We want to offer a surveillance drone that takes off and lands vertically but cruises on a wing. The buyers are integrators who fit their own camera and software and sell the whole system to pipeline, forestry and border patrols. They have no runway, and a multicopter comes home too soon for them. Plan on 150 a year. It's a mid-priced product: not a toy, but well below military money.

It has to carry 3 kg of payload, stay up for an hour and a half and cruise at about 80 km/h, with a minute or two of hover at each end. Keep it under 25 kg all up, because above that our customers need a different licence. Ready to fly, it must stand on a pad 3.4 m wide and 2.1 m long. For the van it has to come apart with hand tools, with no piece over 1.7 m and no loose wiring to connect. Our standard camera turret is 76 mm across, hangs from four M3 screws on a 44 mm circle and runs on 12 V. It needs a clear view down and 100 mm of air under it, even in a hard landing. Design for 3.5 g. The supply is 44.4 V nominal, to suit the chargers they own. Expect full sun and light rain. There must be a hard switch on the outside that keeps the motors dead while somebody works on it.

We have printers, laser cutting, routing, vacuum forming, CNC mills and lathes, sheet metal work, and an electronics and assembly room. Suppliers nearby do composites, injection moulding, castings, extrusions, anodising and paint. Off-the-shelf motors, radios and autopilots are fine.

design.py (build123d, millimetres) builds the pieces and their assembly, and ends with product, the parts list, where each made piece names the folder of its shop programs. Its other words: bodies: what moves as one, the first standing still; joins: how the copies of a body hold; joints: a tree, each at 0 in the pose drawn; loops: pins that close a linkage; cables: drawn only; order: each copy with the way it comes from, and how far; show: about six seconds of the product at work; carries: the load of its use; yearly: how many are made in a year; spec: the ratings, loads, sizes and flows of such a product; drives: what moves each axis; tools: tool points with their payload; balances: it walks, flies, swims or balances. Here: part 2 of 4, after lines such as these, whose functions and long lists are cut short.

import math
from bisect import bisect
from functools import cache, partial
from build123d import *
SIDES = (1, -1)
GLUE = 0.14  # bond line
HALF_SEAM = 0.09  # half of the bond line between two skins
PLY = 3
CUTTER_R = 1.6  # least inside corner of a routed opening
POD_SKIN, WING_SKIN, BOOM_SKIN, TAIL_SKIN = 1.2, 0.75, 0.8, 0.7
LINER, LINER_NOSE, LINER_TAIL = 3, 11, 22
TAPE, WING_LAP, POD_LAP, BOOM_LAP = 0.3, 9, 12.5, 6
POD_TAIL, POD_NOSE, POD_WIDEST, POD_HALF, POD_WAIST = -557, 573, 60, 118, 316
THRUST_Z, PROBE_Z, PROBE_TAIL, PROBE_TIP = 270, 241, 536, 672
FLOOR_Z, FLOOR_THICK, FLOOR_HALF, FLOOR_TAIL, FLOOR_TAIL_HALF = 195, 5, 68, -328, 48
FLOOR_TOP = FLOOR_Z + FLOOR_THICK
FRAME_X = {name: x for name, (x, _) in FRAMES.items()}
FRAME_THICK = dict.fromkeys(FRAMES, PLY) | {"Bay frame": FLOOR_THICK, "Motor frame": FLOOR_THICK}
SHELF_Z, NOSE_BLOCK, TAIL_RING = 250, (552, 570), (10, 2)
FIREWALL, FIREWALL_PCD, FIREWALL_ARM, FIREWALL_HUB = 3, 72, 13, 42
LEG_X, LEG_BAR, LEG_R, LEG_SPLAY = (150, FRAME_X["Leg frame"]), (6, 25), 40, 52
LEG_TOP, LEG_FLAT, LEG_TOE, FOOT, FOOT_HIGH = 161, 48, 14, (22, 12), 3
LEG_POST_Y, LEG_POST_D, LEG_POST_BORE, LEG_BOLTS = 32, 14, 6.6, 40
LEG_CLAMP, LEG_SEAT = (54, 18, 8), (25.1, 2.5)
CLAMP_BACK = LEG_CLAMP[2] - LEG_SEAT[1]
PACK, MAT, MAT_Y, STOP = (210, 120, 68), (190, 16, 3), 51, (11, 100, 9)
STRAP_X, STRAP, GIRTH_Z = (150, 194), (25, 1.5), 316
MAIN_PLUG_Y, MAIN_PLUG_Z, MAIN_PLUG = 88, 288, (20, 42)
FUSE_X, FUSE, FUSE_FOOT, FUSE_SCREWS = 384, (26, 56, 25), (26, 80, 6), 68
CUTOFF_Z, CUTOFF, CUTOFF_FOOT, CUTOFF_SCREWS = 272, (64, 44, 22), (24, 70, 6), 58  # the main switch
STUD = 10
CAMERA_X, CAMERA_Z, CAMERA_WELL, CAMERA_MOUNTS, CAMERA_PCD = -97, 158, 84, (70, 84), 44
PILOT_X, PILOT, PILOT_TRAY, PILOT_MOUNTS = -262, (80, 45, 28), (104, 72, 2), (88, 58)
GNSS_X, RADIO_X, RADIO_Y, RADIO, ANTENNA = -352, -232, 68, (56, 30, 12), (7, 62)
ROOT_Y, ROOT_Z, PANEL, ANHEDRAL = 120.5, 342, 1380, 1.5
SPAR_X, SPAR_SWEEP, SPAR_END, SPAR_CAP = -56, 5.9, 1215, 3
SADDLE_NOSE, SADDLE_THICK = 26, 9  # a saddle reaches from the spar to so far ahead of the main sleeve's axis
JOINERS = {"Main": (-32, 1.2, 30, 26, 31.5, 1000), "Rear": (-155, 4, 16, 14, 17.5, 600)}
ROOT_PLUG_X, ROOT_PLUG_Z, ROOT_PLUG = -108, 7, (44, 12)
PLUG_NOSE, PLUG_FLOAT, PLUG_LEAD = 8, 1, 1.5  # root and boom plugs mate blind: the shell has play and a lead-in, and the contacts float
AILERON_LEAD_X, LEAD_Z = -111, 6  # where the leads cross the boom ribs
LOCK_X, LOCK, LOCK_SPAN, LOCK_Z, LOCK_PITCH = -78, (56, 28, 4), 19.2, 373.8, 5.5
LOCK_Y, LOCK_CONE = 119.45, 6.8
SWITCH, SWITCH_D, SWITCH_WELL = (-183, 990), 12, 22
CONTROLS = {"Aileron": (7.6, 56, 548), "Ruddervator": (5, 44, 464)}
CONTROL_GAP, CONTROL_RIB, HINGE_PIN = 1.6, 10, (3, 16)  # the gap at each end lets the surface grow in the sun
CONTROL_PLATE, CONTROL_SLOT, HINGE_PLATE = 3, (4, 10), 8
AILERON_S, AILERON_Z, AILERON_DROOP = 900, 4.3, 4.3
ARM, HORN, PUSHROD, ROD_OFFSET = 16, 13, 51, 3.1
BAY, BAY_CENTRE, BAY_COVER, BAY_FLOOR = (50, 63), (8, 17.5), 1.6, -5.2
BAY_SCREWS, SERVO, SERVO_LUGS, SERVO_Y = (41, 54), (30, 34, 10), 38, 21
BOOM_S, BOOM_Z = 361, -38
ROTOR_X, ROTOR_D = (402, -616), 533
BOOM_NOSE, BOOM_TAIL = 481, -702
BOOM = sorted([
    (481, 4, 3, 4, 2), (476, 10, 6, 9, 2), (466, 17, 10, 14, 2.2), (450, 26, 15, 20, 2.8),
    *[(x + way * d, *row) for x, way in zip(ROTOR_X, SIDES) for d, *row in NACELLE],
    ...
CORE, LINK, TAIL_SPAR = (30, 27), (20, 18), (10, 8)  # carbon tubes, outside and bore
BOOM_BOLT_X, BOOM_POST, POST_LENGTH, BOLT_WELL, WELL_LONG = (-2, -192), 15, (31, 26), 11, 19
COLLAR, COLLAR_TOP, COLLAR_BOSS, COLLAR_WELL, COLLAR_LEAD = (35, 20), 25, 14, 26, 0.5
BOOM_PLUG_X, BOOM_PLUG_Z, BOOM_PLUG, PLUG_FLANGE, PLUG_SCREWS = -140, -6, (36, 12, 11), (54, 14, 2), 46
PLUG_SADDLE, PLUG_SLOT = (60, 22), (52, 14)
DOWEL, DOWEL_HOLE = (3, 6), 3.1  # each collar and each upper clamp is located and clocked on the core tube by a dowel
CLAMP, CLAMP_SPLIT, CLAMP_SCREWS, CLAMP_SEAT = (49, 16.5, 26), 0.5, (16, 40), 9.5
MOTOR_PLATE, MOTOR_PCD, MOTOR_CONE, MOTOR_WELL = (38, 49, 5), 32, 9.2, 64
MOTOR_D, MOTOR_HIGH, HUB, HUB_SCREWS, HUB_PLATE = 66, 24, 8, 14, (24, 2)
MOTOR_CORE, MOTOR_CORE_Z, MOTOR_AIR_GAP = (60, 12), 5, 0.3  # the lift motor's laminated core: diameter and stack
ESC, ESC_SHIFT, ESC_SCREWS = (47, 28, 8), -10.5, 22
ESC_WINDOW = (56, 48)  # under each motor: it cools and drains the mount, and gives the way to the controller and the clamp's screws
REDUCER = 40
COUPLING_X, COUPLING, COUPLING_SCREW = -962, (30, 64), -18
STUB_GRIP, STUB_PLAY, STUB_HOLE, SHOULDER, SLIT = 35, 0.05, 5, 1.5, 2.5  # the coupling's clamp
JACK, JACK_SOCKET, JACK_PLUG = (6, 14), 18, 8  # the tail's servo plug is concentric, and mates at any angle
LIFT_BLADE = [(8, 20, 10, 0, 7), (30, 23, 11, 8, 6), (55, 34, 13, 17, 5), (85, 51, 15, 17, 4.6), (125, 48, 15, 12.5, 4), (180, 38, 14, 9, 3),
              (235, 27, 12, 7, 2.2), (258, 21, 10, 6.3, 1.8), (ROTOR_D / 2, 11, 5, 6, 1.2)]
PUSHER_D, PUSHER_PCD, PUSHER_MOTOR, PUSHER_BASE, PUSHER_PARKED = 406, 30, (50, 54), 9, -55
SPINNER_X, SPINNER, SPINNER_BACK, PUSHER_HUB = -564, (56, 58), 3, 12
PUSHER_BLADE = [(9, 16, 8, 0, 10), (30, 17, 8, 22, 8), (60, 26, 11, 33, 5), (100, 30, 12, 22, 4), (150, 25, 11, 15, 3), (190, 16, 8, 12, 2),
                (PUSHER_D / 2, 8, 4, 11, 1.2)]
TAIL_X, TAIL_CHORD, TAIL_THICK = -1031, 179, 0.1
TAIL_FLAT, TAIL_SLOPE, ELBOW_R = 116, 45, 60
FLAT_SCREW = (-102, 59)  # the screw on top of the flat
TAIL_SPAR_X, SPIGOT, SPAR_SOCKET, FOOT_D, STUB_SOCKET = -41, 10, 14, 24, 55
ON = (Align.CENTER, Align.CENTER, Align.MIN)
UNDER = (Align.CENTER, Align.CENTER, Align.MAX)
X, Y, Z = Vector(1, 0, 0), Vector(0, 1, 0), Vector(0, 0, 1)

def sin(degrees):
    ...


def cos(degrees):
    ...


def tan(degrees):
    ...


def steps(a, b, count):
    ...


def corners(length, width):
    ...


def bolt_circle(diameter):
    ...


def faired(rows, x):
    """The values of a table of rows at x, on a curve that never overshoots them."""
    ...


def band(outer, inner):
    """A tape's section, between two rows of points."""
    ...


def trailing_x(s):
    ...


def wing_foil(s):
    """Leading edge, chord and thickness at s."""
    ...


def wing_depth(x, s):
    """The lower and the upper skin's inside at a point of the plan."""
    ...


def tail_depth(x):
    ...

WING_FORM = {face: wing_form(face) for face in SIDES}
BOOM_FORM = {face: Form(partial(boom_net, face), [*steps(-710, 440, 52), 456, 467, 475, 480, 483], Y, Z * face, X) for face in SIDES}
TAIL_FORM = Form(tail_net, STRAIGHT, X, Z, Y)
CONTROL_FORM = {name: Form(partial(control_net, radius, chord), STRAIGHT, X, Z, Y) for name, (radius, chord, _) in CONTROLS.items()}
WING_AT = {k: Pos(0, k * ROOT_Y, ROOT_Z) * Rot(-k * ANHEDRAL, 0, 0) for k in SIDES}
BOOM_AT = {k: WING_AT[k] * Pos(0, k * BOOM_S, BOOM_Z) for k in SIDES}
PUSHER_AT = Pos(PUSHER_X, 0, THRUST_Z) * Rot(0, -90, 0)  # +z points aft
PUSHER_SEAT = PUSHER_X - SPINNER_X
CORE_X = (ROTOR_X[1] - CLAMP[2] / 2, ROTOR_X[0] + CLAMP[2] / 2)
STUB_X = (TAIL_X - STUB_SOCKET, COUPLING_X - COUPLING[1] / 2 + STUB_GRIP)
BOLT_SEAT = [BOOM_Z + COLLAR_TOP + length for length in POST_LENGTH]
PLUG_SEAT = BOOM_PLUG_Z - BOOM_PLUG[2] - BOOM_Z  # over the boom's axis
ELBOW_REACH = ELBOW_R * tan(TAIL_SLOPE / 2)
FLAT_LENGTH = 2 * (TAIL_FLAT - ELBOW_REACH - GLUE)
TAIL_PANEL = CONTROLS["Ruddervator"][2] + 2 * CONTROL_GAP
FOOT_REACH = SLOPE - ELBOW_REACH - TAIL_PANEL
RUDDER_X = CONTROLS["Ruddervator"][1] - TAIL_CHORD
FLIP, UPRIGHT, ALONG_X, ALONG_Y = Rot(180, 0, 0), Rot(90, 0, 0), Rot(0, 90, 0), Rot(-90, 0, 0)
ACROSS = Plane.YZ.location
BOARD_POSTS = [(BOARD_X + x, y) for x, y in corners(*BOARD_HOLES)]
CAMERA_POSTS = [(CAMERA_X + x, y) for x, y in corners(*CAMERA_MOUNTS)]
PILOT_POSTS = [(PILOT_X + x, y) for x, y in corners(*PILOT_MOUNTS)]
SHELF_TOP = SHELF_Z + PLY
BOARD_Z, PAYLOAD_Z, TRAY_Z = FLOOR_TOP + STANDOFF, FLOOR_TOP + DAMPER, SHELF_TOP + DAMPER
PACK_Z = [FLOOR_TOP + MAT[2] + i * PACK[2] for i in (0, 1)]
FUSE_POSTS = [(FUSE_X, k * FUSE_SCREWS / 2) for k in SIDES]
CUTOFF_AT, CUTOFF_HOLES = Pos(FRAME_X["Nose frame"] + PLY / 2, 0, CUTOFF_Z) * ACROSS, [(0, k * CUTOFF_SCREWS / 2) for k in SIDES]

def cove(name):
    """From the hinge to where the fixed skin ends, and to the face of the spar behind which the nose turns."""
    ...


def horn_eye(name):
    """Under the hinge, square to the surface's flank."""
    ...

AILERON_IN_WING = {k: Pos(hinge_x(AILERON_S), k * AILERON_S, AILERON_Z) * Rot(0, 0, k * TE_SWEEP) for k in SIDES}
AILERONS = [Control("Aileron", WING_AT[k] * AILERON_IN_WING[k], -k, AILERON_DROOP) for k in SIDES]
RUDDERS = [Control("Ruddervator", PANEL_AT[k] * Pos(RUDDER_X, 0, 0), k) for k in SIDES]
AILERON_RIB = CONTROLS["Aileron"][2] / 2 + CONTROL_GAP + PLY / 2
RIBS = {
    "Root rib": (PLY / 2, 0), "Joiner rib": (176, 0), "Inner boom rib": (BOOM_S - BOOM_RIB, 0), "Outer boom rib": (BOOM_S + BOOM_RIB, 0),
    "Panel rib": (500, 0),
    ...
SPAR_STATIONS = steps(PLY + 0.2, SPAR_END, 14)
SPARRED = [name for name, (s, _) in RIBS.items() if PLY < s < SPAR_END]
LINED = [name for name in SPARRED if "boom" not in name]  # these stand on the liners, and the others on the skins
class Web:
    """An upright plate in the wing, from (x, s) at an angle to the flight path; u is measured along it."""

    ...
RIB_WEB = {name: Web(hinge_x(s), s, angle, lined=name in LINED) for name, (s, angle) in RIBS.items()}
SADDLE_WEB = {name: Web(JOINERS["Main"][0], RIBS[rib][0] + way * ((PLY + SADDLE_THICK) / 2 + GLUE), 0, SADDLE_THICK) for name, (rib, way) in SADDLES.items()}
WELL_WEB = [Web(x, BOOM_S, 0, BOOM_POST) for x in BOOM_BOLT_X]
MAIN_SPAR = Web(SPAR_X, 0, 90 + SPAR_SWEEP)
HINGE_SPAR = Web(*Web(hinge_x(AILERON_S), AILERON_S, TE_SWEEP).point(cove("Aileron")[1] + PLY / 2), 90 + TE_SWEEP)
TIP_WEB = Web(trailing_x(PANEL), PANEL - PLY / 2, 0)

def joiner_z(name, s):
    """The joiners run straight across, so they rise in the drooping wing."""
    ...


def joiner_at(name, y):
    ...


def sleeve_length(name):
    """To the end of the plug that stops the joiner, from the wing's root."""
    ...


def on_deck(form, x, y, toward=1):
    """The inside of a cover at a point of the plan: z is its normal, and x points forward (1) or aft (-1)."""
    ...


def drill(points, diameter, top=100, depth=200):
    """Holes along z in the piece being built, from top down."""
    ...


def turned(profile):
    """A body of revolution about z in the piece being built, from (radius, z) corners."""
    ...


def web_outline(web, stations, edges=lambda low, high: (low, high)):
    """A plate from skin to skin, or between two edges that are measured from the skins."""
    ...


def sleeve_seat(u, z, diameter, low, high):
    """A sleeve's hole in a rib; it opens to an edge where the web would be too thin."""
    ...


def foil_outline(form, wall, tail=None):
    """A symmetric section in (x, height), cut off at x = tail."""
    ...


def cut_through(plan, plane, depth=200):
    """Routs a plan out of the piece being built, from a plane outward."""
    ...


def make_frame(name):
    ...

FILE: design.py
def make_leg_clamp():
    """Two of them grip the bow in their seats; their bolts stand fore and aft of it, and take the drag of a landing."""
    with BuildPart() as clamp:
        with Locations((0, 0, -LEG_SEAT[1])):
            Box(*LEG_CLAMP, align=ON)
        Box(LEG_SEAT[0], LEG_CLAMP[1], LEG_SEAT[1], align=UNDER, mode=Mode.SUBTRACT)
        drill([(way * LEG_BOLTS / 2, 0) for way in SIDES], 5.5)
        drill([(0, 0)], DOWEL_HOLE)
    return clamp.part


def bush_profile(bore, outside, length, edge=0.4):
    r = outside / 2
    return [(bore / 2, 0), (r - edge, 0), (r, edge), (r, length - edge), (r - edge, length), (bore / 2, length)]


LEG_POST = bush_profile(LEG_POST_BORE, LEG_POST_D, FLOOR_Z - LEG_TOP - CLAMP_BACK)


def make_leg_post():
    with BuildPart() as post:
        turned(LEG_POST)
    return post.part


# Wing

def wing_openings(face, k):
    """What is routed from a wing skin, with the plane that faces the cutter."""
    aileron = AILERONS[SIDES.index(k)]
    hinge = Pos(0, 0, -AILERON_Z) * AILERON_IN_WING[k]
    with BuildSketch() as plan:
        with Locations(hinge * Pos(cove("Aileron")[0] - 35, 0)):
            RectangleRounded(70, aileron.length + 2 * CONTROL_GAP, CUTTER_R)
        with Locations(*[(x, k * BOOM_S) for x in BOOM_BOLT_X]):
            Circle((BOLT_WELL if face > 0 else COLLAR_WELL) / 2)
        if face > 0:
            with Locations((LOCK_X, k * (LOCK_Y + LOCK_SPAN / 2 - ROOT_Y - LOCK_RISE))):
                Circle(4.6)
            if k > 0:
                with Locations(SWITCH):
                    Circle(SWITCH_D / 2 + 0.15)
        else:
            with Locations((BOOM_PLUG_X, k * BOOM_S)):
                RectangleRounded(BOOM_PLUG[0] + 3, BOOM_PLUG[1] + 3, 2)
            with Locations(hinge * Pos(bay_x(aileron), 0)):
                RectangleRounded(BAY[0] + 1, BAY[1] + 1, 3.5)
    return [(Plane.XY.offset(-50), plan.sketch)]


LOCK_RISE = (LOCK_Z - ROOT_Z) * tan(ANHEDRAL)


def bay_x(control):
    return round((control.hinge.inverse() * control.bay).position.X, 1)


def make_wing_skin(face, k):
    with BuildPart() as skin:
        left = WING_FORM[face].skin(WING_SKIN, 0, PANEL)
        add(left if k > 0 else left.mirror(Plane.XZ))
        for plane, plan in wing_openings(face, k):
            cut_through(plan, plane)
    return skin.part


def behind_nose(start, end, depth, rear=None):
    """The plan from s to s, between a line so far behind the leading edge and another, or a straight rear edge."""
    def edge(behind):
        return [(wing_foil(s)[0] - behind, s) for s in steps(start, end, 16)]

    front = edge(depth)
    with BuildSketch() as plan:
        with BuildLine():
            Spline(*front)
            back = edge(rear) if rear else [(trailing_x(s) + LINER_TAIL, s) for s in (start, end)]
            Spline(*back) if rear else Line(*back)
            Line(front[0], back[0])
            Line(front[-1], back[-1])
        make_face()
    return plan.sketch


def liner_plan(face, bay):
    """Inboard of the boom, the spar's cap parts a nose liner from a rear one; the outer liner closes round the cap's end."""
    inner = (SADDLE_WEB["Sleeve saddle"].s + SADDLE_THICK / 2 + 2, SADDLE_WEB["Inner boom saddle"].s - SADDLE_THICK / 2 - 0.5)
    outer = (sleeve_length("Main") + 0.5, RIBS["Tip rib"][0] - PLY / 2 - 0.5)
    whole, hinge = behind_nose(*(outer if bay == "outer" else inner), LINER_NOSE), Pos(0, 0, -AILERON_Z) * AILERON_IN_WING[1]
    with BuildSketch() as plan:
        add(whole)
        with Locations(Pos(SPAR_X, 0) * Rot(0, 0, SPAR_SWEEP)):
            Rectangle(SPAR_CAP + 0.6, SPAR_END + 1, align=(Align.CENTER, Align.MIN), mode=Mode.SUBTRACT)
        with Locations(hinge * Pos(cove("Aileron")[1] + PLY + 0.6, 0)):
            Rectangle(80, 2 * AILERON_RIB + PLY + 1, align=(Align.MAX, Align.CENTER), mode=Mode.SUBTRACT)
        if face > 0:  # the sleeves rise through the drooping wing, and come close to the upper skin at the boom and the lower one at the root
            notches = [("Main", inner[1], 60)]
        else:
            notches = [("Main", inner[0], 220), ("Rear", inner[0], 120)]
            with Locations(hinge * Pos(bay_x(AILERONS[0]), 0)):
                Rectangle(BAY[0] + 2, BAY[1] + 1, mode=Mode.SUBTRACT)
        for name, s, length in notches:
            with Locations((JOINERS[name][0], s)):
                SlotOverall(length, JOINERS[name][4] * 0.7, rotation=90, mode=Mode.SUBTRACT)
    return plan.faces().sort_by(Axis.X)[-1 if bay == "nose" else 0]


@cache
def make_liner(face, bay, k=1):
    """A flat sheet, as it lies bonded to the skin's curve."""
    if k < 0:
        return make_liner(face, bay).mirror(Plane.XZ)
    form, plan = WING_FORM[face].solid(-GLUE), liner_plan(face, bay)
    with BuildPart() as liner:
        extrude(plan, 50, dir=Z, both=True)
        add(form, mode=Mode.INTERSECT)
        add(Pos(0, 0, -face * LINER) * form, mode=Mode.SUBTRACT)
    return liner.part


def make_switch_liner():
    """The left upper outer liner, open round the arming switch so that its nut clamps the skin alone."""
    with BuildPart() as liner:
        add(make_liner(1, "outer"))
        drill([SWITCH], SWITCH_WELL)
    return liner.part


WING_TAPE_S = [PLY + 0.5] + [s for s in WING_FORM[1].stations if PLY < s < RIBS["Tip rib"][0]]


def make_wing_tape(k):
    """Bonded into the lower skin's nose; the upper skin laps onto it, which closes the torsion box."""
    def nose(s, depth):
        low, high = wing_depth(wing_foil(s)[0] - WING_LAP, s)
        levels = [(low + 2 * depth) * f for f in (1, 0.8, 0.55, 0.28)] + [(high - 2 * depth) * f for f in (0, 0.28, 0.55, 0.8, 1)]
        return [WING_FORM[1 if z > 0 else -1].reach(Vector(0, s, z), X, depth) for z in levels]

    with BuildPart() as tape:
        left = Solid.make_loft([band(nose(s, GLUE), nose(s, GLUE + TAPE)) for s in WING_TAPE_S])
        add(left if k > 0 else left.mirror(Plane.XZ))
    return tape.part


def lap_level(name):
    """Where a rib's slot meets the spar's; the boom ribs keep more of their depth, as they carry the boom across the spar."""
    low, high = MAIN_SPAR.depth(MAIN_SPAR.crossing(RIB_WEB[name]))
    return low + (high - low) * (0.63 if "boom" in name else 0.5)


def make_wing_rib(name):
    web, (s, _) = RIB_WEB[name], RIBS[name]
    ahead_of_aileron = abs(s - AILERON_S) < CONTROLS["Aileron"][2] / 2
    cove_face, trailing = cove("Aileron")[1] + PLY + GLUE, -CONTROLS["Aileron"][1]
    tail = cove_face if ahead_of_aileron or "hinge" in name else trailing + (LINER_TAIL + 8 if name in LINED else 12)
    nose = web.nose() - (LINER_NOSE + 1 if name in SPARRED else 4)
    kept = [(tail, tail + 8), (nose - 14, nose)]  # the stretches where the web stays whole
    with BuildPart() as rib:
        with BuildSketch():
            add(web_outline(web, [nose + (tail - nose) * f ** 2 for f in steps(1, 0, 14)]))
            if s < SPAR_END:
                u = web.crossing(MAIN_SPAR)
                kept.append((u - 8, JOINERS["Main"][0] - web.x if s < sleeve_length("Main") else u + 8))
                if name in SPARRED:
                    low, _ = MAIN_SPAR.depth(MAIN_SPAR.crossing(web))
                    with Locations((u, lap_level(name) + 20), *[(u, low + SPAR_CAP + GLUE - 20)] * (name not in LINED)):
                        Rectangle(web.lap(MAIN_SPAR), 40, mode=Mode.SUBTRACT)
            for joiner, (x, _, _, _, sleeve, _) in JOINERS.items():
                if s < sleeve_length(joiner):
                    kept.append((x - web.x - sleeve / 2 - 7, x - web.x + sleeve / 2 + 7))
                    add(sleeve_seat(x - web.x, joiner_z(joiner, s), sleeve, *web.depth(x - web.x)), mode=Mode.SUBTRACT)
            if name == "Root rib":
                kept.append((JOINERS["Rear"][0] - web.x, JOINERS["Main"][0] - web.x))
                with Locations((ROOT_PLUG_X - web.x, ROOT_PLUG_Z)):
                    Rectangle(ROOT_PLUG[0] + 2 * GLUE, ROOT_PLUG[1] + 0.5, mode=Mode.SUBTRACT)
            if "boom" in name:
                kept.append((BOOM_BOLT_X[1] - web.x - BOOM_POST, BOOM_BOLT_X[0] - web.x + BOOM_POST))
                with Locations((BOOM_PLUG_X - 2 - web.x, LEAD_Z)):
                    SlotOverall(32, 8, mode=Mode.SUBTRACT)
                with Locations((AILERON_LEAD_X - web.x, LEAD_Z)):
                    Circle(4, mode=Mode.SUBTRACT)
            if "hinge" in name:
                add(web_outline(Web(web.x, web.s, web.angle), steps(trailing + 12, cove_face + 0.2, 6)))
                with Locations((0, AILERON_Z)):
                    Circle(HINGE_PIN[0] / 2 + 0.05, mode=Mode.SUBTRACT)
            whole_to = tail
            for start, end in sorted(kept):
                deep = [u for u in range(math.ceil(whole_to), math.floor(start)) if web.depth(u)[1] - web.depth(u)[0] > 14.5]
                if len(deep) > 14:
                    add(rib_window(web, deep[0], deep[-1]), mode=Mode.SUBTRACT)
                whole_to = max(whole_to, end)
        extrude(amount=PLY)
    return rib.part


def rib_window(web, a, b, rim=4):
    with BuildSketch() as window:
        Polygon((a, web.depth(a)[0] + rim), (b, web.depth(b)[0] + rim), (b, web.depth(b)[1] - rim), (a, web.depth(a)[1] - rim), align=None)
        fillet(window.vertices(), 3)
    return window.sketch


def make_main_spar():
    """The web between the two carbon caps, half-lapped into the ribs from above."""
    with BuildPart() as spar:
        with BuildSketch():
            add(web_outline(MAIN_SPAR, SPAR_STATIONS, lambda low, high: (low + SPAR_CAP + GLUE, high - SPAR_CAP - GLUE)))
            for name in SPARRED:
                with Locations((MAIN_SPAR.crossing(RIB_WEB[name]), lap_level(name) + 0.3 - 20)):
                    Rectangle(MAIN_SPAR.lap(RIB_WEB[name]), 40, mode=Mode.SUBTRACT)
        extrude(amount=PLY)
    return spar.part


def make_saddle(name):
    """Bonded round the main sleeve, to a rib, the spar and both skins: it carries the spar's load across to the joiner."""
    web = SADDLE_WEB[name]
    spar = SPAR_X - (web.s - SADDLE_THICK / 2) * tan(SPAR_SWEEP) + PLY / 2 + HALF_SEAM - web.x
    with BuildPart() as saddle:
        with BuildSketch():
            add(web_outline(web, steps(spar, SADDLE_NOSE, 6)))
            add(sleeve_seat(0, joiner_z("Main", web.s), JOINERS["Main"][4], *web.depth(0)), mode=Mode.SUBTRACT)
        extrude(amount=SADDLE_THICK)
    return saddle.part


def halving(at, level):
    """Cuts the slot for a middle hinge from below, in the plate being built."""
    with Locations((at, level + GLUE, 0)):
        Box(CONTROL_PLATE + 2 * GLUE, 30, 4 * PLY, align=(Align.CENTER, Align.MAX, Align.CENTER), mode=Mode.SUBTRACT)


def make_hinge_spar():
    reach = AILERON_RIB - PLY / 2 - GLUE
    with BuildPart() as spar:
        extrude(web_outline(HINGE_SPAR, steps(-reach, reach, 6)), PLY, dir=Z)
        halving(-BAY_CENTRE[1], AILERON_Z)
    return spar.part


def make_tip_plug():
    nose = TIP_WEB.nose() - 0.8
    with BuildPart() as plug:
        extrude(web_outline(TIP_WEB, [nose + (4 - nose) * f ** 2 for f in steps(1, 0, 8)]), PLY, dir=Z)
    return plug.part


def make_sleeve_plug(name):
    """Closes the end of a wing's sleeve, so that the joiner stays in the middle."""
    with BuildPart() as plug:
        Cylinder(JOINERS[name][2] / 2 - 0.05, PLY, align=ON)
    return plug.part


def make_boom_post(length):
    """Carries a boom's bolt through the wing, between the two boom ribs."""
    with BuildPart() as post:
        Box(BOOM_POST, BOOM_POST, length, align=ON)
        drill([(0, 0)], 5.5)
    return post.part


def make_bolt_well(i):
    """Bonded between a boom post and the upper skin; it keeps rain out of the wing."""
    outline = web_outline(WELL_WEB[i], steps(-WELL_LONG / 2, WELL_LONG / 2, 2), lambda _, high: (BOLT_SEAT[i] + GLUE, high))
    with BuildPart() as well:
        extrude(outline, BOOM_POST, dir=Z)
        with Locations(Pos(0, 0, BOOM_POST / 2) * ALONG_Y):
            Cylinder(BOLT_WELL / 2, 100, mode=Mode.SUBTRACT)
    return well.part


def make_lock_boss():
    """Bonded to a root rib; its boss comes up through the skin and takes an insert."""
    with BuildPart() as boss:
        with Locations((0, 0, -5)):
            Box(14, 9.6, 8, align=UNDER)
        Cylinder(4, 5, align=UNDER)
        drill([(0, 0)], 4, 0, 10)
    return boss.part


def make_root_lock():
    """Bridges the root seam and keeps the wing on its joiners. Two screws hold it."""
    with BuildPart() as lock:
        with BuildSketch():
            RectangleRounded(*LOCK[:2], 6)
        extrude(amount=LOCK[2])
        with Locations(*[(0, k * LOCK_SPAN / 2, LOCK[2]) for k in SIDES]):
            CounterSinkHole(1.7, LOCK_CONE / 2, counter_sink_angle=90)
    return lock.part


# Control surfaces and servo bays

def control_openings():
    width, reach = CONTROL_SLOT
    with BuildSketch() as plan:
        with Locations(*[(15 - reach, way * BAY_CENTRE[1]) for way in SIDES]):
            RectangleRounded(30, width, CUTTER_R)
    return [(Plane.XY.offset(-50), plan.sketch)]


def make_control_skin(name):
    length = CONTROLS[name][2]
    with BuildPart() as skin:
        add(CONTROL_FORM[name].skin(TAIL_SKIN, -length / 2, length / 2))
        for plane, plan in control_openings():
            cut_through(plan, plane)
    return skin.part


def make_horn(name):
    """Its blade lies between the skins and is bonded to a rib; its arm comes out through the lower skin's slot."""
    form, (x, z), root = CONTROL_FORM[name], horn_eye(name), 0.7 - CONTROL_SLOT[1]
    with BuildPart() as horn:
        with BuildSketch():
            add([foil_outline(form, -GLUE, -0.6 * CONTROLS[name][1]), foil_outline(form, TAIL_SKIN, root)])
            Polygon((root, 0), (root, -CONTROLS[name][0] - 1), (x - 3.2, z - 1), (x + 3.2, z + 1), (-1, -CONTROLS[name][0]), (-1, 0), align=None)
            with Locations((x, z)):
                Circle(3.5)
                Circle(1, mode=Mode.SUBTRACT)
        extrude(amount=CONTROL_PLATE / 2, both=True)
    return horn.part


def make_middle_hinge(name):
    """Halved into the spar ahead of the surface; its eye carries the middle pin."""
    spar = cove(name)[1] + PLY / 2
    reach = spar + PLY / 2 + HINGE_PLATE / 2
    with BuildPart() as plate:
        with BuildSketch():
            with Locations((reach / 2, 0)):
                SlotCenterToCenter(reach, HINGE_PLATE)
            Circle(HINGE_PIN[0] / 2 + 0.05, mode=Mode.SUBTRACT)
            with Locations((spar, 0)):
                Rectangle(PLY + 2 * GLUE, HINGE_PLATE, align=(Align.CENTER, Align.MIN), mode=Mode.SUBTRACT)
        extrude(amount=CONTROL_PLATE / 2, both=True)
    return plate.part


def make_control_rib(name):
    """Two close the ends and turn on the hinge pins, one backs the horn, and two hold the middle pin."""
    with BuildPart() as rib:
        extrude(foil_outline(CONTROL_FORM[name], -GLUE, 8 - CONTROLS[name][1]), CONTROL_RIB / 2, dir=Z, both=True)
        drill([(0, 0)], HINGE_PIN[0] + 0.25)
        drill([(-CONTROLS[name][1] / 4, 0)], CONTROLS[name][0] - 1)
    return rib.part


def make_servo_frame():
    with BuildPart() as frame:
        with BuildSketch():
            RectangleRounded(*BAY, 3)
            RectangleRounded(BAY[0] - 4, BAY[1] - 17, 1.5, mode=Mode.SUBTRACT)
        extrude(amount=7)
        drill(corners(*BAY_SCREWS), 1.8)
        with Locations((0, BAY[1] / 2, 2.5)):
            Box(7, 20, 5, align=ON, mode=Mode.SUBTRACT)
    return frame.part


SERVO_SCREWS = [(k * SERVO_LUGS / 2, SERVO_Y - BAY_CENTRE[1]) for k in SIDES]


def make_servo_cover():
    """Carries the servo on two ribbed bosses, so that both come out together."""
    with BuildPart() as cover:
        with BuildSketch():
            RectangleRounded(*BAY, 3)
            with Locations((0, -BAY_CENTRE[1])):
                SlotOverall(38, 4.5, mode=Mode.SUBTRACT)
        extrude(amount=-BAY_COVER)
        with Locations(*SERVO_SCREWS):
            Cylinder(3, -BAY_FLOOR - 1, align=ON)
        with Locations(*[(k * 21, 0) for k in SIDES]):
            Box(2.4, BAY[1] - 20, 4, align=ON)
        drill(corners(*BAY_SCREWS), 2.5)
        drill(SERVO_SCREWS, 1.8)
    return cover.part


# Booms

def fairing_openings(face):
    with BuildSketch() as plan:
        if face > 0:
            with Locations(*[(x, 0) for x in ROTOR_X]):
                Circle(MOTOR_WELL / 2)
            with Locations(*[(x, 0) for x in BOOM_BOLT_X]):
                Circle(COLLAR_WELL / 2)
            with Locations((BOOM_PLUG_X, 0)):
                RectangleRounded(*[size + 2 * GLUE for size in PLUG_SADDLE], 3)
        else:
            with Locations(*[(x + way * ESC_SHIFT, 0) for x, way in zip(ROTOR_X, SIDES)]):
                RectangleRounded(*ESC_WINDOW, 6)
    return [(Plane.XY.offset(-50), plan.sketch)]


def make_fairing(face):
    with BuildPart() as fairing:
        add(BOOM_FORM[face].skin(BOOM_SKIN, BOOM_TAIL, BOOM_NOSE - 2))
        for plane, plan in fairing_openings(face):
            cut_through(plan, plane)
    return fairing.part


BOOM_TAPE_X = steps(BOOM_TAIL + 52, BOOM_NOSE - 41, 75)


@cache
def boom_flank():
    return [[BOOM_FORM[1 if z > 0 else -1].reach(Vector(x, 0, z), Y, 1.5 * GLUE) for z in steps(-BOOM_LAP, BOOM_LAP, 4)] for x in BOOM_TAPE_X]


def make_boom_tape(k):
    """Bonded into one side of the upper fairing; the lower one laps onto it."""
    with BuildPart() as tape:
        left = Solid.make_loft([band(row, [point - Y * TAPE for point in row]) for row in boom_flank()])
        add(left if k > 0 else left.mirror(Plane.XZ))
    return tape.part


PLUG_HOLES = [(way * PLUG_SCREWS / 2, 0) for way in SIDES]


def make_plug_saddle():
    """Bonded on the core tube and keyed into the ends of its slot; it takes the force that mates the boom plug."""
    radius = CORE[0] / 2
    with BuildPart() as saddle:
        with BuildSketch(Plane.XY.offset(PLUG_SEAT)):
            RectangleRounded(*PLUG_SADDLE, 3)
        extrude(amount=radius - 4 - PLUG_SEAT)
        with Locations(ALONG_X):
            Cylinder(radius + GLUE, 2 * PLUG_SADDLE[0], mode=Mode.SUBTRACT)
        with BuildSketch(Plane.XY.offset(PLUG_SEAT)):
            SlotOverall(*[size - 2 * GLUE for size in PLUG_SLOT])
        extrude(amount=radius - 2.5 - PLUG_SEAT)
        Box(BOOM_PLUG[0] + 3, PLUG_SLOT[1], 100, mode=Mode.SUBTRACT)
        drill(PLUG_HOLES, 1.8, PLUG_SEAT, 6.5)
    return saddle.part


def make_boom_tip():
    """Closes the fairing's nose."""
    half, above, below, _ = faired(BOOM, BOOM_NOSE - 2)
    with BuildPart() as tip:
        for z, share in ((0.6, 1), (2.2, 0.75), (3.6, 0.3)):
            with BuildSketch(Plane.XY.offset(z)):
                with Locations((0, (above - below) / 2)):
                    Ellipse((half + 1.2) * share, ((above + below) / 2 + 1) * share)
        loft()
        extrude(tip.faces().sort_by(Axis.Z)[0], amount=0.6)
    return tip.part


def collar_outline():
    with BuildSketch() as outline:
        Circle(COLLAR[0] / 2)
        Rectangle(COLLAR_BOSS, COLLAR_TOP, align=(Align.CENTER, Align.MIN))
        fillet(outline.vertices().filter_by(lambda v: abs(abs(v.X) - COLLAR_BOSS / 2) < 0.01 and v.Y < COLLAR_TOP - 1), 8.5)
        Circle(CORE[0] / 2 + 0.1, mode=Mode.SUBTRACT)
    return outline.sketch


def make_boom_collar():
    """Bonded round the core tube; its boss enters between the boom ribs and takes the M5 bolt."""
    with BuildPart() as collar:
        extrude(collar_outline(), COLLAR[1], dir=Z)
        chamfer(collar.edges().filter_by(GeomType.CIRCLE).filter_by(lambda edge: abs(edge.radius - CORE[0] / 2) < 0.2), COLLAR_LEAD)
        with Locations(Pos(0, 0, COLLAR[1] / 2) * ALONG_X):
            Cylinder(DOWEL_HOLE / 2, COLLAR[0], align=ON, mode=Mode.SUBTRACT)
        with Locations(Pos(0, COLLAR_TOP, COLLAR[1] / 2) * ALONG_Y):
            Cylinder(2.5, COLLAR_TOP - 8, align=UNDER, mode=Mode.SUBTRACT)
    return collar.part


def make_tube_clamp():
    """Half of a motor's clamp. The upper one carries the motor plate, and the lower one the speed controller, which it cools."""
    width, high, length = CLAMP
    with BuildPart() as clamp:
        with BuildSketch():
            with Locations((0, CLAMP_SPLIT)):
                Rectangle(width, high - CLAMP_SPLIT, align=(Align.CENTER, Align.MIN))
            Circle(CORE[0] / 2, mode=Mode.SUBTRACT)
        extrude(amount=length / 2, both=True)
        with Locations(*[Pos(y, high, x) * ALONG_Y for x, y in corners(*CLAMP_SCREWS)]):
            CounterBoreHole(1.7, 3, high - CLAMP_SEAT)
        with Locations(*[Pos(k * ESC_SCREWS / 2, high, 0) * ALONG_Y for k in SIDES]):
            Hole(1.25)
        with Locations(Pos(0, high, 0) * ALONG_Y):
            Hole(DOWEL_HOLE / 2)
    return clamp.part


def make_motor_plate():
    with BuildPart() as plate:
        with BuildSketch():
            RectangleRounded(*MOTOR_PLATE[:2], 6)
            Circle(7, mode=Mode.SUBTRACT)
        extrude(amount=MOTOR_PLATE[2])
        with Locations(*[Pos(x, y, 0) * FLIP for x, y in bolt_circle(MOTOR_PCD)]):
            CounterSinkHole(2.25, MOTOR_CONE / 2, counter_sink_angle=90)
        drill(corners(*CLAMP_SCREWS), 3)
    return plate.part


def make_hub_plate():
    with BuildPart() as plate:
        Cylinder(HUB_PLATE[0] / 2, HUB_PLATE[1], align=ON)
        drill([(k * HUB_SCREWS / 2, 0) for k in SIDES], 3.4)
    return plate.part


LINK_SEAT = LINK[0] / 2 + 0.1
REDUCER_BUSH = [(LINK_SEAT, 0), (CORE[1] / 2 - 0.6, 0), (CORE[1] / 2 - 0.1, 0.5), (CORE[1] / 2 - 0.1, REDUCER - 2), (CORE[0] / 2 - 0.3, REDUCER - 2),
                (CORE[0] / 2 - 0.3, REDUCER), (LINK_SEAT, REDUCER)]
STUB_SEAT = (LINK[0] + STUB_PLAY) / 2
TAIL_COUPLING = [(STUB_SEAT + 0.5, 0), (11.5, 0), (COUPLING[0] / 2, 10), (COUPLING[0] / 2, 34), (11.5, COUPLING[1]), (LINK_SEAT + 0.5, COUPLING[1]),
                 (LINK_SEAT, COUPLING[1] - 0.5), (LINK_SEAT, STUB_GRIP + SHOULDER), (LINK[1] / 2, STUB_GRIP + SHOULDER), (LINK[1] / 2, STUB_GRIP),
                 (STUB_SEAT, STUB_GRIP), (STUB_SEAT, 0.5)]


def make_reducer_bush():
    with BuildPart() as bush:
        turned(REDUCER_BUSH)
    return bush.part


def make_tail_coupling():
    """Bonded on the tail link with its screw upright, in the boom's jig. The stub slides in to the shoulder, and the M4 screw,
    which passes clear through the stub and is threaded in the far jaw, draws the slit shut on it."""
    with BuildPart() as coupling:
        turned(TAIL_COUPLING)
        with BuildSketch(Plane.XZ):
            SlotOverall(2 * (STUB_GRIP - 1), SLIT, rotation=90)
        extrude(amount=COUPLING[0], both=True, mode=Mode.SUBTRACT)
        with Locations(Pos(0, 0, COUPLING[1] / 2 + COUPLING_SCREW) * ALONG_X):
            Cylinder(2.1, COUPLING[0], align=ON, mode=Mode.SUBTRACT)
            Cylinder(2, COUPLING[0], align=UNDER, mode=Mode.SUBTRACT)
    return coupling.part


# Tail

TAIL_COVE = RUDDER_X + cove("Ruddervator")[0]
TAIL_WEB = RUDDER_X + cove("Ruddervator")[1]


def tail_openings():
    with BuildSketch() as plan:
        with Locations((RUDDER_X + bay_x(RUDDERS[0]), 0)):
            RectangleRounded(BAY[0] + 1, BAY[1] + 1, 3.5)
    return [(Plane.XY.offset(-50), plan.sketch)]


@cache
def flat_screw():
    return on_deck(TAIL_FORM, *FLAT_SCREW)


def make_flat_skin():
    """The screw's hole is a drain in the lower skin."""
    seat = flat_screw()
    with BuildPart() as skin:
        add(TAIL_FORM.skin(TAIL_SKIN, -FLAT_LENGTH / 2, FLAT_LENGTH / 2))
        with Locations(seat):
            Cylinder(1.6, 6, mode=Mode.SUBTRACT)
    return skin.part


FLAT_RIB_AT = Pos(0, FLAT_SCREW[1], 0) * UPRIGHT


def make_flat_rib():
    """Stiffens the flat on its spar, and takes the screw through the upper skin."""
    seat = FLAT_RIB_AT.inverse() * flat_screw()
    with BuildPart() as rib:
        with BuildSketch():
            add(foil_outline(TAIL_FORM, -GLUE, TAIL_WEB))
            with Locations((TAIL_SPAR_X, 0)):
                Circle(TAIL_SPAR[0] / 2 + 0.15, mode=Mode.SUBTRACT)
            add(tail_hollows([(-72, 40, 9)]), mode=Mode.SUBTRACT)
        extrude(amount=CONTROL_RIB / 2, both=True)
        with Locations(seat):
            Cylinder(1.15, 22, mode=Mode.SUBTRACT)
    return rib.part


def make_slope_skin(bay):
    with BuildPart() as skin:
        add(TAIL_FORM.skin(TAIL_SKIN, GLUE - TAIL_PANEL / 2, TAIL_PANEL / 2 - GLUE))
        split(bisect_by=Plane.YZ.offset(TAIL_COVE))
        for plane, plan in tail_openings() if bay else ():
            cut_through(plan, plane)
    return skin.part


def make_tail_rib():
    with BuildPart() as rib:
        with BuildSketch():
            add(foil_outline(TAIL_FORM, -GLUE, TAIL_WEB + PLY + GLUE))
            with Locations((TAIL_SPAR_X, 0)):
                Circle(TAIL_SPAR[0] / 2 + 0.1, mode=Mode.SUBTRACT)
            with Locations((RUDDER_X + bay_x(RUDDERS[0]), -1.5)):
                SlotOverall(18, 7, mode=Mode.SUBTRACT)
        extrude(amount=PLY / 2, both=True)
    return rib.part


def make_tail_web():
    with BuildPart() as web:
        Box(TAIL_PANEL - 2 * GLUE, 2 * (tail_depth(TAIL_WEB) - 0.2), PLY, align=ON)
        halving(BAY_CENTRE[1], 0)
    return web.part


TAIL_HOLLOWS = [(-21, 22, 10), (-76, 50, 11), (-113, 18, 8)]  # x, length and height of the ways through elbow and foot


def tail_end(plane):
    """The spigot, spar socket and hinge pin's hole of an elbow or a foot, on the plane of its shoulder."""
    extrude(plane * foil_outline(TAIL_FORM, -GLUE, TAIL_WEB + PLY + GLUE), SPIGOT, dir=plane.z_dir)
    with Locations(plane):
        drill([(TAIL_SPAR_X, 0)], TAIL_SPAR[0] + 0.3, SPIGOT, SPAR_SOCKET)
        drill([(RUDDER_X, 0)], HINGE_PIN[0] + 0.1, 0, HINGE_PIN[1] - CONTROL_RIB + 1)


def tail_hollows(rows):
    with BuildSketch() as ways:
        for x, length, high in rows:
            with Locations((x, 0)):
                SlotOverall(length, high)
    return ways.sketch


def make_tail_elbow():
    """The bend between the flat and a slope, about their corner."""
    ends = [Plane((0, -ELBOW_REACH, 0), X, -Y), Plane(Rot(-TAIL_SLOPE, 0, 0) * Plane((0, ELBOW_REACH, 0), X, Y).location)]
    bend = Axis((0, -ELBOW_REACH, -ELBOW_R), -X)
    with BuildPart() as elbow:
        revolve(ends[0] * foil_outline(TAIL_FORM, TAIL_SKIN), bend, TAIL_SLOPE)
        revolve(ends[0] * tail_hollows(TAIL_HOLLOWS), bend, TAIL_SLOPE, mode=Mode.SUBTRACT)
        for end in ends:
            tail_end(end)
            cut_through(tail_hollows(TAIL_HOLLOWS), end, SPIGOT)
    return elbow.part

def make_tail_foot():
    """Ends a slope on the boom's axis, and holds the stub tube."""
    shoulder = Plane((0, -FOOT_REACH, 0), X, -Y)
    radius = FOOT_D / 2
    with BuildPart() as foot:
        extrude(shoulder * foil_outline(TAIL_FORM, TAIL_SKIN), FOOT_REACH, dir=Y)
        with BuildSketch():
            with BuildLine():
                Polyline((-STUB_SOCKET, radius), (0, radius), (2, radius - 1), (2, 0), (-TAIL_CHORD - 2, 0), (-TAIL_CHORD - 2, 2))
                TangentArc((-STUB_SOCKET, radius), (-TAIL_CHORD - 2, 2), tangent=(-1, 0))
            make_face()
        revolve(axis=Axis.X)
        tail_end(shoulder)
        with Locations(Pos(2, 0, 0) * ALONG_X):
            Cylinder(LINK[0] / 2 + GLUE, STUB_SOCKET + 2, align=UNDER, mode=Mode.SUBTRACT)
        cut_through(tail_hollows(TAIL_HOLLOWS[1:2]), Plane((0, 5, 0), X, -Y))
        cut_through(tail_hollows(TAIL_HOLLOWS[::2]), Plane((0, -radius - 1, 0), X, -Y))
    return foot.part


# Bought parts

def make_tube(outside, bore, length):
    with BuildPart() as tube:
        Cylinder(outside / 2, length, align=ON)
        Cylinder(bore / 2, length, align=ON, mode=Mode.SUBTRACT)
    return tube.part


def make_spar_cap(face):
    """A straight square rod, as it lies sprung to the skin's curve."""
    with BuildPart() as cap:
        extrude(web_outline(MAIN_SPAR, SPAR_STATIONS, lambda low, high: (high - SPAR_CAP, high) if face > 0 else (low, low + SPAR_CAP)), SPAR_CAP, dir=Z)
    return cap.part


ESC_SLOT = (-64, 46, 14)  # x from the rotor, length, width


def make_core_tube():
    """Along x, slotted for the leads of the boom plug and the two speed controllers, and drilled for four dowels."""
    with BuildPart() as tube:
        with BuildSketch(Plane.YZ.offset(CORE_X[0])):
            Circle(CORE[0] / 2)
            Circle(CORE[1] / 2, mode=Mode.SUBTRACT)
        extrude(amount=CORE_X[1] - CORE_X[0])
        with BuildSketch():
            with Locations((BOOM_PLUG_X, 0)):
                SlotOverall(*PLUG_SLOT)
            with Locations(*[(x, 0) for x in ROTOR_X]):
                Circle(DOWEL_HOLE / 2)
        extrude(amount=CORE[0], mode=Mode.SUBTRACT)
        with BuildSketch():
            with Locations(*[(x + way * ESC_SLOT[0], 0) for x, way in zip(ROTOR_X, SIDES)]):
                SlotOverall(*ESC_SLOT[1:])
        extrude(amount=-CORE[0], mode=Mode.SUBTRACT)
        with Locations(*[Pos(x, 0, 0) * ALONG_Y for x in BOOM_BOLT_X]):
            Cylinder(DOWEL_HOLE / 2, CORE[0], align=ON, mode=Mode.SUBTRACT)
    return tube.part


def make_tail_stub():
    with BuildPart() as stub:
        turned(bush_profile(LINK[1], LINK[0], STUB_X[1] - STUB_X[0]))
        with Locations(Pos(0, 0, COUPLING_X + COUPLING_SCREW - STUB_X[0]) * ALONG_X):
            Cylinder(STUB_HOLE / 2, 30, mode=Mode.SUBTRACT)
    return stub.part


HEADS = {"ISO4762": {2.5: (4.5, 2.5, 2), 3: (5.5, 3, 2.5), 4: (7, 4, 3), 5: (8.5, 5, 4)},  # head, its height, key
         "ISO7380": {3: (5.7, 1.65, 2), 4: (7.6, 2.2, 2.5), 5: (9.5, 2.75, 3)},
         "ISO10642": {3: (6.72, 1.86, 2), 4: (8.96, 2.48, 2.5)},
         "TAPPING": {2.2: (4.2, 1.8, 1.5), 2.9: (5.5, 2.4, 2)}}


@cache
def make_screw(standard, d, length):
    head, high, key = HEADS[standard][d]
    r, rim = d / 2, head / 2
    crest = {"ISO4762": [(r, 0), (rim, 0), (rim, 0.9 * high), (0.9 * rim, high), (0, high)],
             "ISO10642": [(r, -high), (rim, 0), (0, 0)]}.get(
        standard, [(r, 0), (rim, 0), (rim, 0.15 * high), (0.85 * rim, 0.52 * high), (0.42 * rim, high), (0, high)])
    with BuildPart() as screw:
        turned([(0, -length), (0.77 * r, -length), (r, 0.12 * d - length), *crest])
        with BuildSketch(Plane.XY.offset(crest[-1][1])):
            RegularPolygon(key / 2, 6, major_radius=False)
        extrude(amount=-0.55 * high, mode=Mode.SUBTRACT)
    return screw.part


def make_nut(d, across, high, collar=0):
    """With a collar, it is a nylon-insert nut."""
    with BuildPart() as nut:
        with BuildSketch():
            RegularPolygon(across / 2, 6, major_radius=False)
        extrude(amount=high)
        if collar:
            Cylinder(0.47 * across, high + collar, align=ON)
        drill([(0, 0)], d)
    return nut.part


def make_insert(d):
    with BuildPart() as insert:
        Cylinder(d / 2 + 0.5, 6, align=UNDER)
        drill([(0, 0)], d)
    return insert.part


def make_pin(d, length):
    with BuildPart() as pin:
        Cylinder(d / 2, length, align=ON)
        chamfer(pin.edges().filter_by(GeomType.CIRCLE), 0.3)
    return pin.part


def make_tee_nut():
    with BuildPart() as nut:
        turned([(2.5, -8), (3.25, -8), (3.25, 0), (7.5, 0), (7.5, 1.2), (2.5, 1.2)])
    return nut.part


def make_nut_cap():
    """Keeps a tee nut's flange off the battery."""
    with BuildPart() as cap:
        Cylinder(10, 0.5, align=ON)
    return cap.part


def make_stud_mount(diameter, high):
    """A spacer or a rubber damper with an M3 stud below and an M3 thread above."""
    with BuildPart() as mount:
        turned([(0, -STUD), (1.5, -STUD), (1.5, 0), (diameter / 2, 0), (diameter / 2, high), (1.5, high), (1.5, high - 6), (0, high - 6)])
    return mount.part


def make_rubber_foot():
    with BuildPart() as foot:
        with BuildSketch():
            RectangleRounded(*FOOT, 4)
        extrude(amount=-FOOT_HIGH)
        fillet(foot.edges().group_by(Axis.Z)[0], FOOT_HIGH / 2)
    return foot.part


def make_case(length, width, high, radius=3):
    with BuildPart() as case:
        with BuildSketch():
            RectangleRounded(length, width, radius)
        extrude(amount=high)
    return case.part


def make_lift_stator():
    """Base, wound core and the bearing tube."""
    r, low, high = MOTOR_CORE[0] / 2, MOTOR_CORE_Z, MOTOR_CORE_Z + MOTOR_CORE[1]
    with BuildPart() as stator:
        turned([(4.05, 0), (29, 0), (29, 4), (27, 4), (27, 2.5), (19, 2.5), (19, low), (r, low), (r, high), (19, high), (19, 16), (4.05, 16)])
        with PolarLocations(r - 3, 18):
            with Locations((0, 0, low)):
                Box(7, 2.5, MOTOR_CORE[1], align=ON, mode=Mode.SUBTRACT)
        drill(bolt_circle(MOTOR_PCD), 4, 7, 7)
        drill([(0, 0)], 13, 3, 3)
    return stator.part


def make_lift_rotor():
    """Bell with its magnets and vents, shaft with its retaining collar, and the propeller's seat."""
    r, bore = MOTOR_D / 2, MOTOR_CORE[0] / 2 + MOTOR_AIR_GAP
    with BuildPart() as rotor:
        turned([(0, 0.9), (6, 0.9), (6, 2.9), (4, 2.9), (4, 16.1), (12, 16.1), (12, 19), (bore, 19), (bore, 4.6), (r, 4.6), (r, 19), (r - 3, 21.5),
                (13, 22.5), (13, MOTOR_HIGH), (2, MOTOR_HIGH), (2, MOTOR_HIGH + 4), (0, MOTOR_HIGH + 4)])
        with BuildSketch(Plane.XY.offset(18)):
            with PolarLocations(22, 6):
                SlotOverall(13, 6, rotation=90)
        extrude(amount=6, mode=Mode.SUBTRACT)
        drill([(k * HUB_SCREWS / 2, 0) for k in SIDES], 3, MOTOR_HIGH, 7)
    return rotor.part


def blade(rows, hand, middle):
    """One blade along +x, for a propeller that turns anticlockwise (1) or clockwise (-1) about +z and pulls that way."""
    sections = []
    for r in steps(rows[0][0], rows[-2][0], 11) + [rows[-1][0]]:
        chord, nose, angle, thick = faired(rows, r)
        ring = [((1 - cos(a)) / 2, sin(a)) for a in steps(0, 360, 12)[:-1]]
        flat = [(nose - chord * u, thick / 2 * side * (1.15 - 0.5 * u)) for u, side in ring]
        points = [(r, hand * (y * cos(angle) - z * sin(angle)), middle + y * sin(angle) + z * cos(angle)) for y, z in flat]
        sections.append(Wire([Edge.make_spline(points, periodic=True, parameters=list(range(13)))]))
    return Solid.make_loft(sections)


def make_lift_propeller(hand):
    with BuildPart() as propeller:
        Cylinder(14, HUB, align=ON)
        with PolarLocations(0, 2):
            add(blade(LIFT_BLADE, hand, HUB / 2))
        drill([(0, 0)], 4.1)
        drill([(k * HUB_SCREWS / 2, 0) for k in SIDES], 3.2)
    return propeller.part


def make_speed_controller():
    """Its cooling face is z = 0."""
    with BuildPart() as controller:
        with BuildSketch():
            with Locations((ESC_SHIFT, 0)):
                RectangleRounded(*ESC[:2], 2)
        extrude(amount=-ESC[2])
        with Locations(*[Pos(0, k * ESC_SCREWS / 2, -ESC[2]) * FLIP for k in SIDES]):
            CounterBoreHole(1.45, 2.4, 2.5)
    return controller.part


def make_pusher_stator():
    """Base, wound core and the bearing tube; the mounting face is z = 0."""
    diameter, length = PUSHER_MOTOR
    with BuildPart() as stator:
        turned([(5.05, 0), (diameter / 2, 0), (diameter / 2, PUSHER_BASE), (20, PUSHER_BASE), (20, length - 7), (5.05, length - 7)])
        with PolarLocations(17, 12):
            with Locations((0, 0, PUSHER_BASE + 1)):
                Box(7, 2.5, length, align=ON, mode=Mode.SUBTRACT)
        drill(bolt_circle(PUSHER_PCD), 4, 8.5, 8.5)
        drill([(0, 0)], 13, 3, 3)
    return stator.part


def make_pusher_rotor():
    """Vented bell, shaft with its retaining collar, drive flange and the M8 adapter."""
    (diameter, length), seat, lip = PUSHER_MOTOR, PUSHER_SEAT, PUSHER_BASE + 2
    with BuildPart() as rotor:
        turned([(0, 0.9), (6, 0.9), (6, 2.9), (5, 2.9), (5, length - 6.9), (8, length - 6.9), (8, length - 5), (20.6, length - 5), (20.6, lip),
                (diameter / 2, lip), (diameter / 2, length - 3), (diameter / 2 - 3, length), (9, length), (9, seat), (4, seat), (4, seat + 37),
                (1.5, seat + 37), (1.5, seat + 27), (0, seat + 27)])
        with BuildSketch(Plane.XY.offset(length - 5.5)):
            with PolarLocations(15, 6):
                SlotOverall(11, 8, rotation=90)
        extrude(amount=6, mode=Mode.SUBTRACT)
    return rotor.part


def make_pusher_propeller():
    with BuildPart() as propeller:
        Cylinder(14, PUSHER_HUB, align=ON)
        with PolarLocations(0, 2):
            add(blade(PUSHER_BLADE, -1, PUSHER_HUB / 2))
        drill([(0, 0)], 8.1)
    return propeller.part


def make_spinner_back():
    r = SPINNER[0] / 2
    with BuildPart() as back:
        turned([(4.05, 0), (r, 0), (r, 1.5), (r - 2.6, 1.5), (r - 2.6, SPINNER_BACK), (4.05, SPINNER_BACK)])
    return back.part


def make_spinner_cone():
    r, length = SPINNER[0] / 2, SPINNER[1]
    with BuildPart() as cone:
        with BuildSketch(Plane.XZ):
            with BuildLine():
                ThreePointArc((r, 1.5), (0.68 * r, length / 2), (4, length))
                Polyline((4, length), (3, length), (3, length - 6), (1.7, length - 6), (1.7, 42), (9.5, 42))
                ThreePointArc((9.5, 42), (0.68 * r - 2, length / 2), (r - 2.2, 1.5))
                Line((r - 2.2, 1.5), (r, 1.5))
            make_face()
        revolve(axis=Axis.Z)
        with BuildSketch(Plane.YZ):
            RectangleRounded(23, 2 * (SPINNER_BACK + PUSHER_HUB + 1.5), 4)
        extrude(amount=r, both=True, mode=Mode.SUBTRACT)
    return cone.part


def make_servo_case():
    """About its shaft, which points to -y; the two lugs lie in its middle plane."""
    with BuildPart() as case:
        with Locations((BAY_CENTRE[0], SERVO_Y, 0)):
            Box(*SERVO)
            with BuildSketch():
                with Locations((BAY_CENTRE[0], SERVO_Y)):
                    SlotOverall(SERVO_LUGS + 6, 7)
        extrude(amount=1, both=True)
        drill([(BAY_CENTRE[0] + x, SERVO_Y) for x, _ in SERVO_SCREWS], 2.4)
        with Locations(ALONG_Y):
            Cylinder(3.05, 12, align=ON, mode=Mode.SUBTRACT)
    return case.part


def make_servo_output():
    with BuildPart() as output:
        with BuildSketch(Plane.XZ):
            Circle(4)
            with Locations((0, -ARM / 2)):
                SlotCenterToCenter(ARM, 5.6, rotation=90)
            with Locations((0, -ARM)):
                Circle(1, mode=Mode.SUBTRACT)
        extrude(amount=CONTROL_PLATE / 2, both=True)
        with Locations(ALONG_Y):
            Cylinder(4, 3.9, align=ON)
            Cylinder(3, 11.9, align=ON)
    return output.part


def make_pushrod():
    with BuildPart() as rod:
        with Locations(Pos(PUSHROD / 2, 0, 0) * ALONG_X):
            Cylinder(1.25, PUSHROD)
        with BuildSketch(Plane.XZ):
            for x, way in ((0, 1), (PUSHROD, -1)):
                with Locations((x, 0)):
                    Circle(3.2)
                with Locations((x + way * 8, 0)):
                    Rectangle(14, 4)
        extrude(amount=1.5, both=True)
        with Locations(*[Pos(x, 0, 0) * ALONG_Y for x in (0, PUSHROD)]):
            Cylinder(1.54, 4, mode=Mode.SUBTRACT)
    return rod.part


def make_link_screw():
    """Its shoulder seats on the arm or horn, and the pushrod's eye turns on it."""
    with BuildPart() as screw:
        turned([(0, -8.2), (0.8, -8.2), (1, -8), (1, -3.2), (1.5, -3.2), (1.5, 0), (2.5, 0), (2.5, 1.6), (2.2, 2), (0, 2)])
        with BuildSketch(Plane.XY.offset(2)):
            RegularPolygon(1, 6, major_radius=False)
        extrude(amount=-1.3, mode=Mode.SUBTRACT)
    return screw.part


def make_socket(length, width, high):
    """A keyed receptacle whose mouth is z = 0."""
    with BuildPart() as socket:
        Box(length, width, high, align=UNDER)
        with BuildSketch():
            Trapezoid(length - 3, min(width, 12) - 3, 80)
        extrude(amount=-PLUG_NOSE - 0.5, mode=Mode.SUBTRACT)
    return socket.part


def make_plug(length, width, high, play=PLUG_FLOAT):
    """Its shoulder is z = 0, and its keyed nose points down."""
    with BuildPart() as plug:
        with BuildSketch():
            RectangleRounded(length, width, 0.5)
        extrude(amount=high)
        with BuildSketch():
            Trapezoid(length - 3 - play, min(width, 12) - 3 - play, 80)
        extrude(amount=-PLUG_NOSE)
        chamfer(plug.edges().group_by(Axis.Z)[0], PLUG_LEAD)
    return plug.part


def make_boom_plug():
    """With a flange for two screws at its back."""
    length, width, thick = PLUG_FLANGE
    with BuildPart() as plug:
        add(make_plug(*BOOM_PLUG))
        with BuildSketch(Plane.XY.offset(BOOM_PLUG[2])):
            RectangleRounded(length, width, 3)
        extrude(amount=-thick)
        drill(PLUG_HOLES, 2.4)
    return plug.part


def make_tail_socket():
    """Its mouth is z = 0."""
    with BuildPart() as socket:
        Cylinder(LINK[1] / 2 - 0.1, JACK_SOCKET, align=ON)
        Cylinder(JACK[0] / 2 + 0.25, JACK[1] + 1, align=ON, mode=Mode.SUBTRACT)
    return socket.part


def make_tail_plug():
    """Its shoulder is z = 0."""
    with BuildPart() as plug:
        Cylinder(LINK[1] / 2 - 0.1, JACK_PLUG, align=UNDER)
        Cylinder(JACK[0] / 2, JACK[1], align=ON)
        chamfer(plug.edges().sort_by(Axis.Z)[-1], PLUG_LEAD)
    return plug.part


def make_strap(length, width):
    with BuildPart() as strap:
        with BuildSketch():
            RectangleRounded(length + 2 * STRAP[1], width + 2 * STRAP[1], STRAP[1])
            Rectangle(length, width, mode=Mode.SUBTRACT)
        extrude(amount=STRAP[0] / 2, both=True)
    return strap.part


def make_pack():
    with BuildPart() as pack:
        Box(*PACK, align=ON)
        fillet(pack.edges().filter_by(Axis.X), 4)
    return pack.part


def make_fuse_holder():
    """The fuse lies under its lid, between two studs; the leads come in at the ends."""
    with BuildPart() as holder:
        for size in (FUSE_FOOT, FUSE):
            add(make_case(*size))
        drill([(0, y) for _, y in FUSE_POSTS], 3.4)
    return holder.part


def make_main_switch():
    """Finned case on a foot; the heavy leads come in at its ends."""
    with BuildPart() as switch:
        for size in (CUTOFF_FOOT, CUTOFF):
            add(make_case(*size))
        with Locations(*[(x, 0, CUTOFF[2]) for x in steps(-18, 18, 6)]):
            Box(3, CUTOFF[1], 5, align=UNDER, mode=Mode.SUBTRACT)
        drill(CUTOFF_HOLES, 3.4)
    return switch.part


def make_autopilot():
    length, width, high = PILOT
    with BuildPart() as pilot:
        Box(length, width, high / 2, align=ON)
        Box(width - 7, width - 7, high, align=ON)
        chamfer(pilot.edges().group_by(Axis.Z)[-1], 2)
    return pilot.part


def make_radio():
    """The antenna stands upright at its front end, away from the satellite receiver."""
    with BuildPart() as radio:
        Box(*RADIO, align=ON)
        with Locations((RADIO[0] / 2 - ANTENNA[0], 0, RADIO[2])):
            Cylinder(ANTENNA[0] / 2, ANTENNA[1], align=ON)
    return radio.part


def make_gnss():
    with BuildPart() as puck:
        Cylinder(25, 16, align=ON)
        fillet(puck.edges().sort_by(Axis.Z)[-1], 5)
    return puck.part


def make_pitot():
    length = PROBE_TIP - PROBE_TAIL
    with BuildPart() as probe:
        turned([(0, 0), (3, 0), (3, length - 45), (2.2, length - 41), (2.2, length - 3), (1, length), (0, length)])
    return probe.part


def make_push_switch():
    """The underside of its bezel is z = 0."""
    r = SWITCH_D / 2
    with BuildPart() as switch:
        turned([(0, -16), (r, -16), (r, 0), (r + 1.5, 0), (r + 1.5, 0.6), (r - 0.5, 1.6), (r - 2, 1.6), (r - 2, 2.6), (0, 2.6)])
        with Locations((-3, 0, -16), (3, 0, -16)):
            Box(0.6, 3, 5, align=UNDER)
    return switch.part


TURRET_BASE, BALL = 12, 32


def make_turret_base():
    with BuildPart() as base:
        Cylinder(32, TURRET_BASE, align=UNDER)
        drill(bolt_circle(CAMERA_PCD), 3, 0, 6)
        drill([(0, 0)], 30.1, 8 - TURRET_BASE, 8)
    return base.part


def make_turret_yoke():
    """About the ball's centre."""
    top = PAYLOAD_Z - TURRET_BASE - CAMERA_Z - 0.1
    with BuildPart() as yoke:
        Cylinder(38, top, align=ON)
        Sphere(38)
        Cylinder(15, top + 8, align=ON)
        with Locations((0, 0, BALL + 1)):
            Box(80, 52.2, 80, align=UNDER, mode=Mode.SUBTRACT)
        with Locations(ALONG_Y):
            Cylinder(6.05, 62, mode=Mode.SUBTRACT)
    return yoke.part


def make_turret_ball():
    with BuildPart() as ball:
        Sphere(BALL)
        Box(2 * BALL - 8, 52, 2 * BALL, mode=Mode.INTERSECT)
        with Locations(ALONG_Y):
            Cylinder(6, 61.8)
        with Locations(*[Pos(BALL - 4, y, 0) * ALONG_X for y in (-7, 7)]):
            Cylinder(6, 4, mode=Mode.SUBTRACT)
    return ball.part


def on_wing(k, x, s, z):
    return WING_AT[k] * Pos(x, k * s, z)


def along_boom(k, x):
    return BOOM_AT[k] * Pos(x, 0, 0) * ALONG_X


def at_root(k):
    return Pos(ROOT_PLUG_X, k * (ROOT_Y - 0.8), ROOT_Z + ROOT_PLUG_Z) * Rot(-k * 90, 0, 0)


def at_main_plug(k):
    """The right socket is turned over, so that plus lies on the same side of the key in both and either pack fits either."""
    return Pos(FRAME_X["Bay frame"] - 6, k * MAIN_PLUG_Y, MAIN_PLUG_Z) * Rot(0, -90, 0) * Rot(0, 0, 90 - k * 90)


def copies(piece, places):
    return [place * piece for place in places]


def pattern(places, points, z, turn=Rot(0, 0, 0)):
    """The places of the same screws on each of several parts."""
    return [place * Pos(x, y, z) * turn for place in places for x, y in points]


HERE = [Pos(0, 0, 0)]
SLEEVE_SET_BACK = 0.6
CLAMP_UP = Rot(0, 0, 90) * UPRIGHT
TAIL_SPAR_REACH = SPAR_SOCKET - SPIGOT - 0.3

if __name__ == "__main__":
    def frame(name):
        return Pos(FRAME_X[name] - FRAME_THICK[name] / 2, 0, 0) * ACROSS * make_frame(name)

    def ribs(name):
        return copies(make_wing_rib(name), [RIB_WEB[name].at(k) for k in SIDES])

    def saddles(name):
        return copies(make_saddle(name), [SADDLE_WEB[name].at(k) for k in SIDES])

    def wing_sleeves(name):
        _, _, tube, _, sleeve, _ = JOINERS[name]
        length = sleeve_length(name) - SLEEVE_SET_BACK
        return copies(make_tube(sleeve, tube + 0.1, length), [joiner_at(name, k * (ROOT_Y + SLEEVE_SET_BACK + length / 2) - length / 2) for k in SIDES])

    def sleeve_plugs(name):
        return copies(make_sleeve_plug(name), [joiner_at(name, k * (ROOT_Y + sleeve_length(name) - PLY / 2) - PLY / 2) for k in SIDES])

    def pod_sleeve(name):
        _, _, tube, _, sleeve, _ = JOINERS[name]
        return joiner_at(name, -POD_HALF - 1) * make_tube(sleeve, tube + 0.1, 2 * POD_HALF + 2)

    def joiner(name):
        _, _, tube, bore, _, length = JOINERS[name]
        return joiner_at(name, -length / 2) * make_tube(tube, bore, length)

    def skins(piece, places):
        return copies(piece, [at * turn for at in places for turn in (Rot(0, 0, 0), FLIP)])

    dampers = pattern(HERE, CAMERA_POSTS, FLOOR_TOP) + pattern(HERE, PILOT_POSTS, SHELF_TOP)
    studs = pattern(HERE, BOARD_POSTS + CAMERA_POSTS, FLOOR_Z, FLIP) + pattern(HERE, PILOT_POSTS, SHELF_Z, FLIP) + pattern(HERE, FUSE_POSTS, FLOOR_Z, FLIP)
    studs += pattern([CUTOFF_AT], CUTOFF_HOLES, -PLY, FLIP)
    mount_nuts = pattern([PUSHER_AT], bolt_circle(FIREWALL_PCD), -FIREWALL - FRAME_THICK["Motor frame"], FLIP)
    under_bow = LEG_TOP - LEG_BAR[0]
    pack_top, girth = PACK_Z[1] + PACK[2], (PACK[0] + PLY, PACK[1] + 2 * STRAP[1])
    dowel_seat = CORE[1] / 2 + 0.1
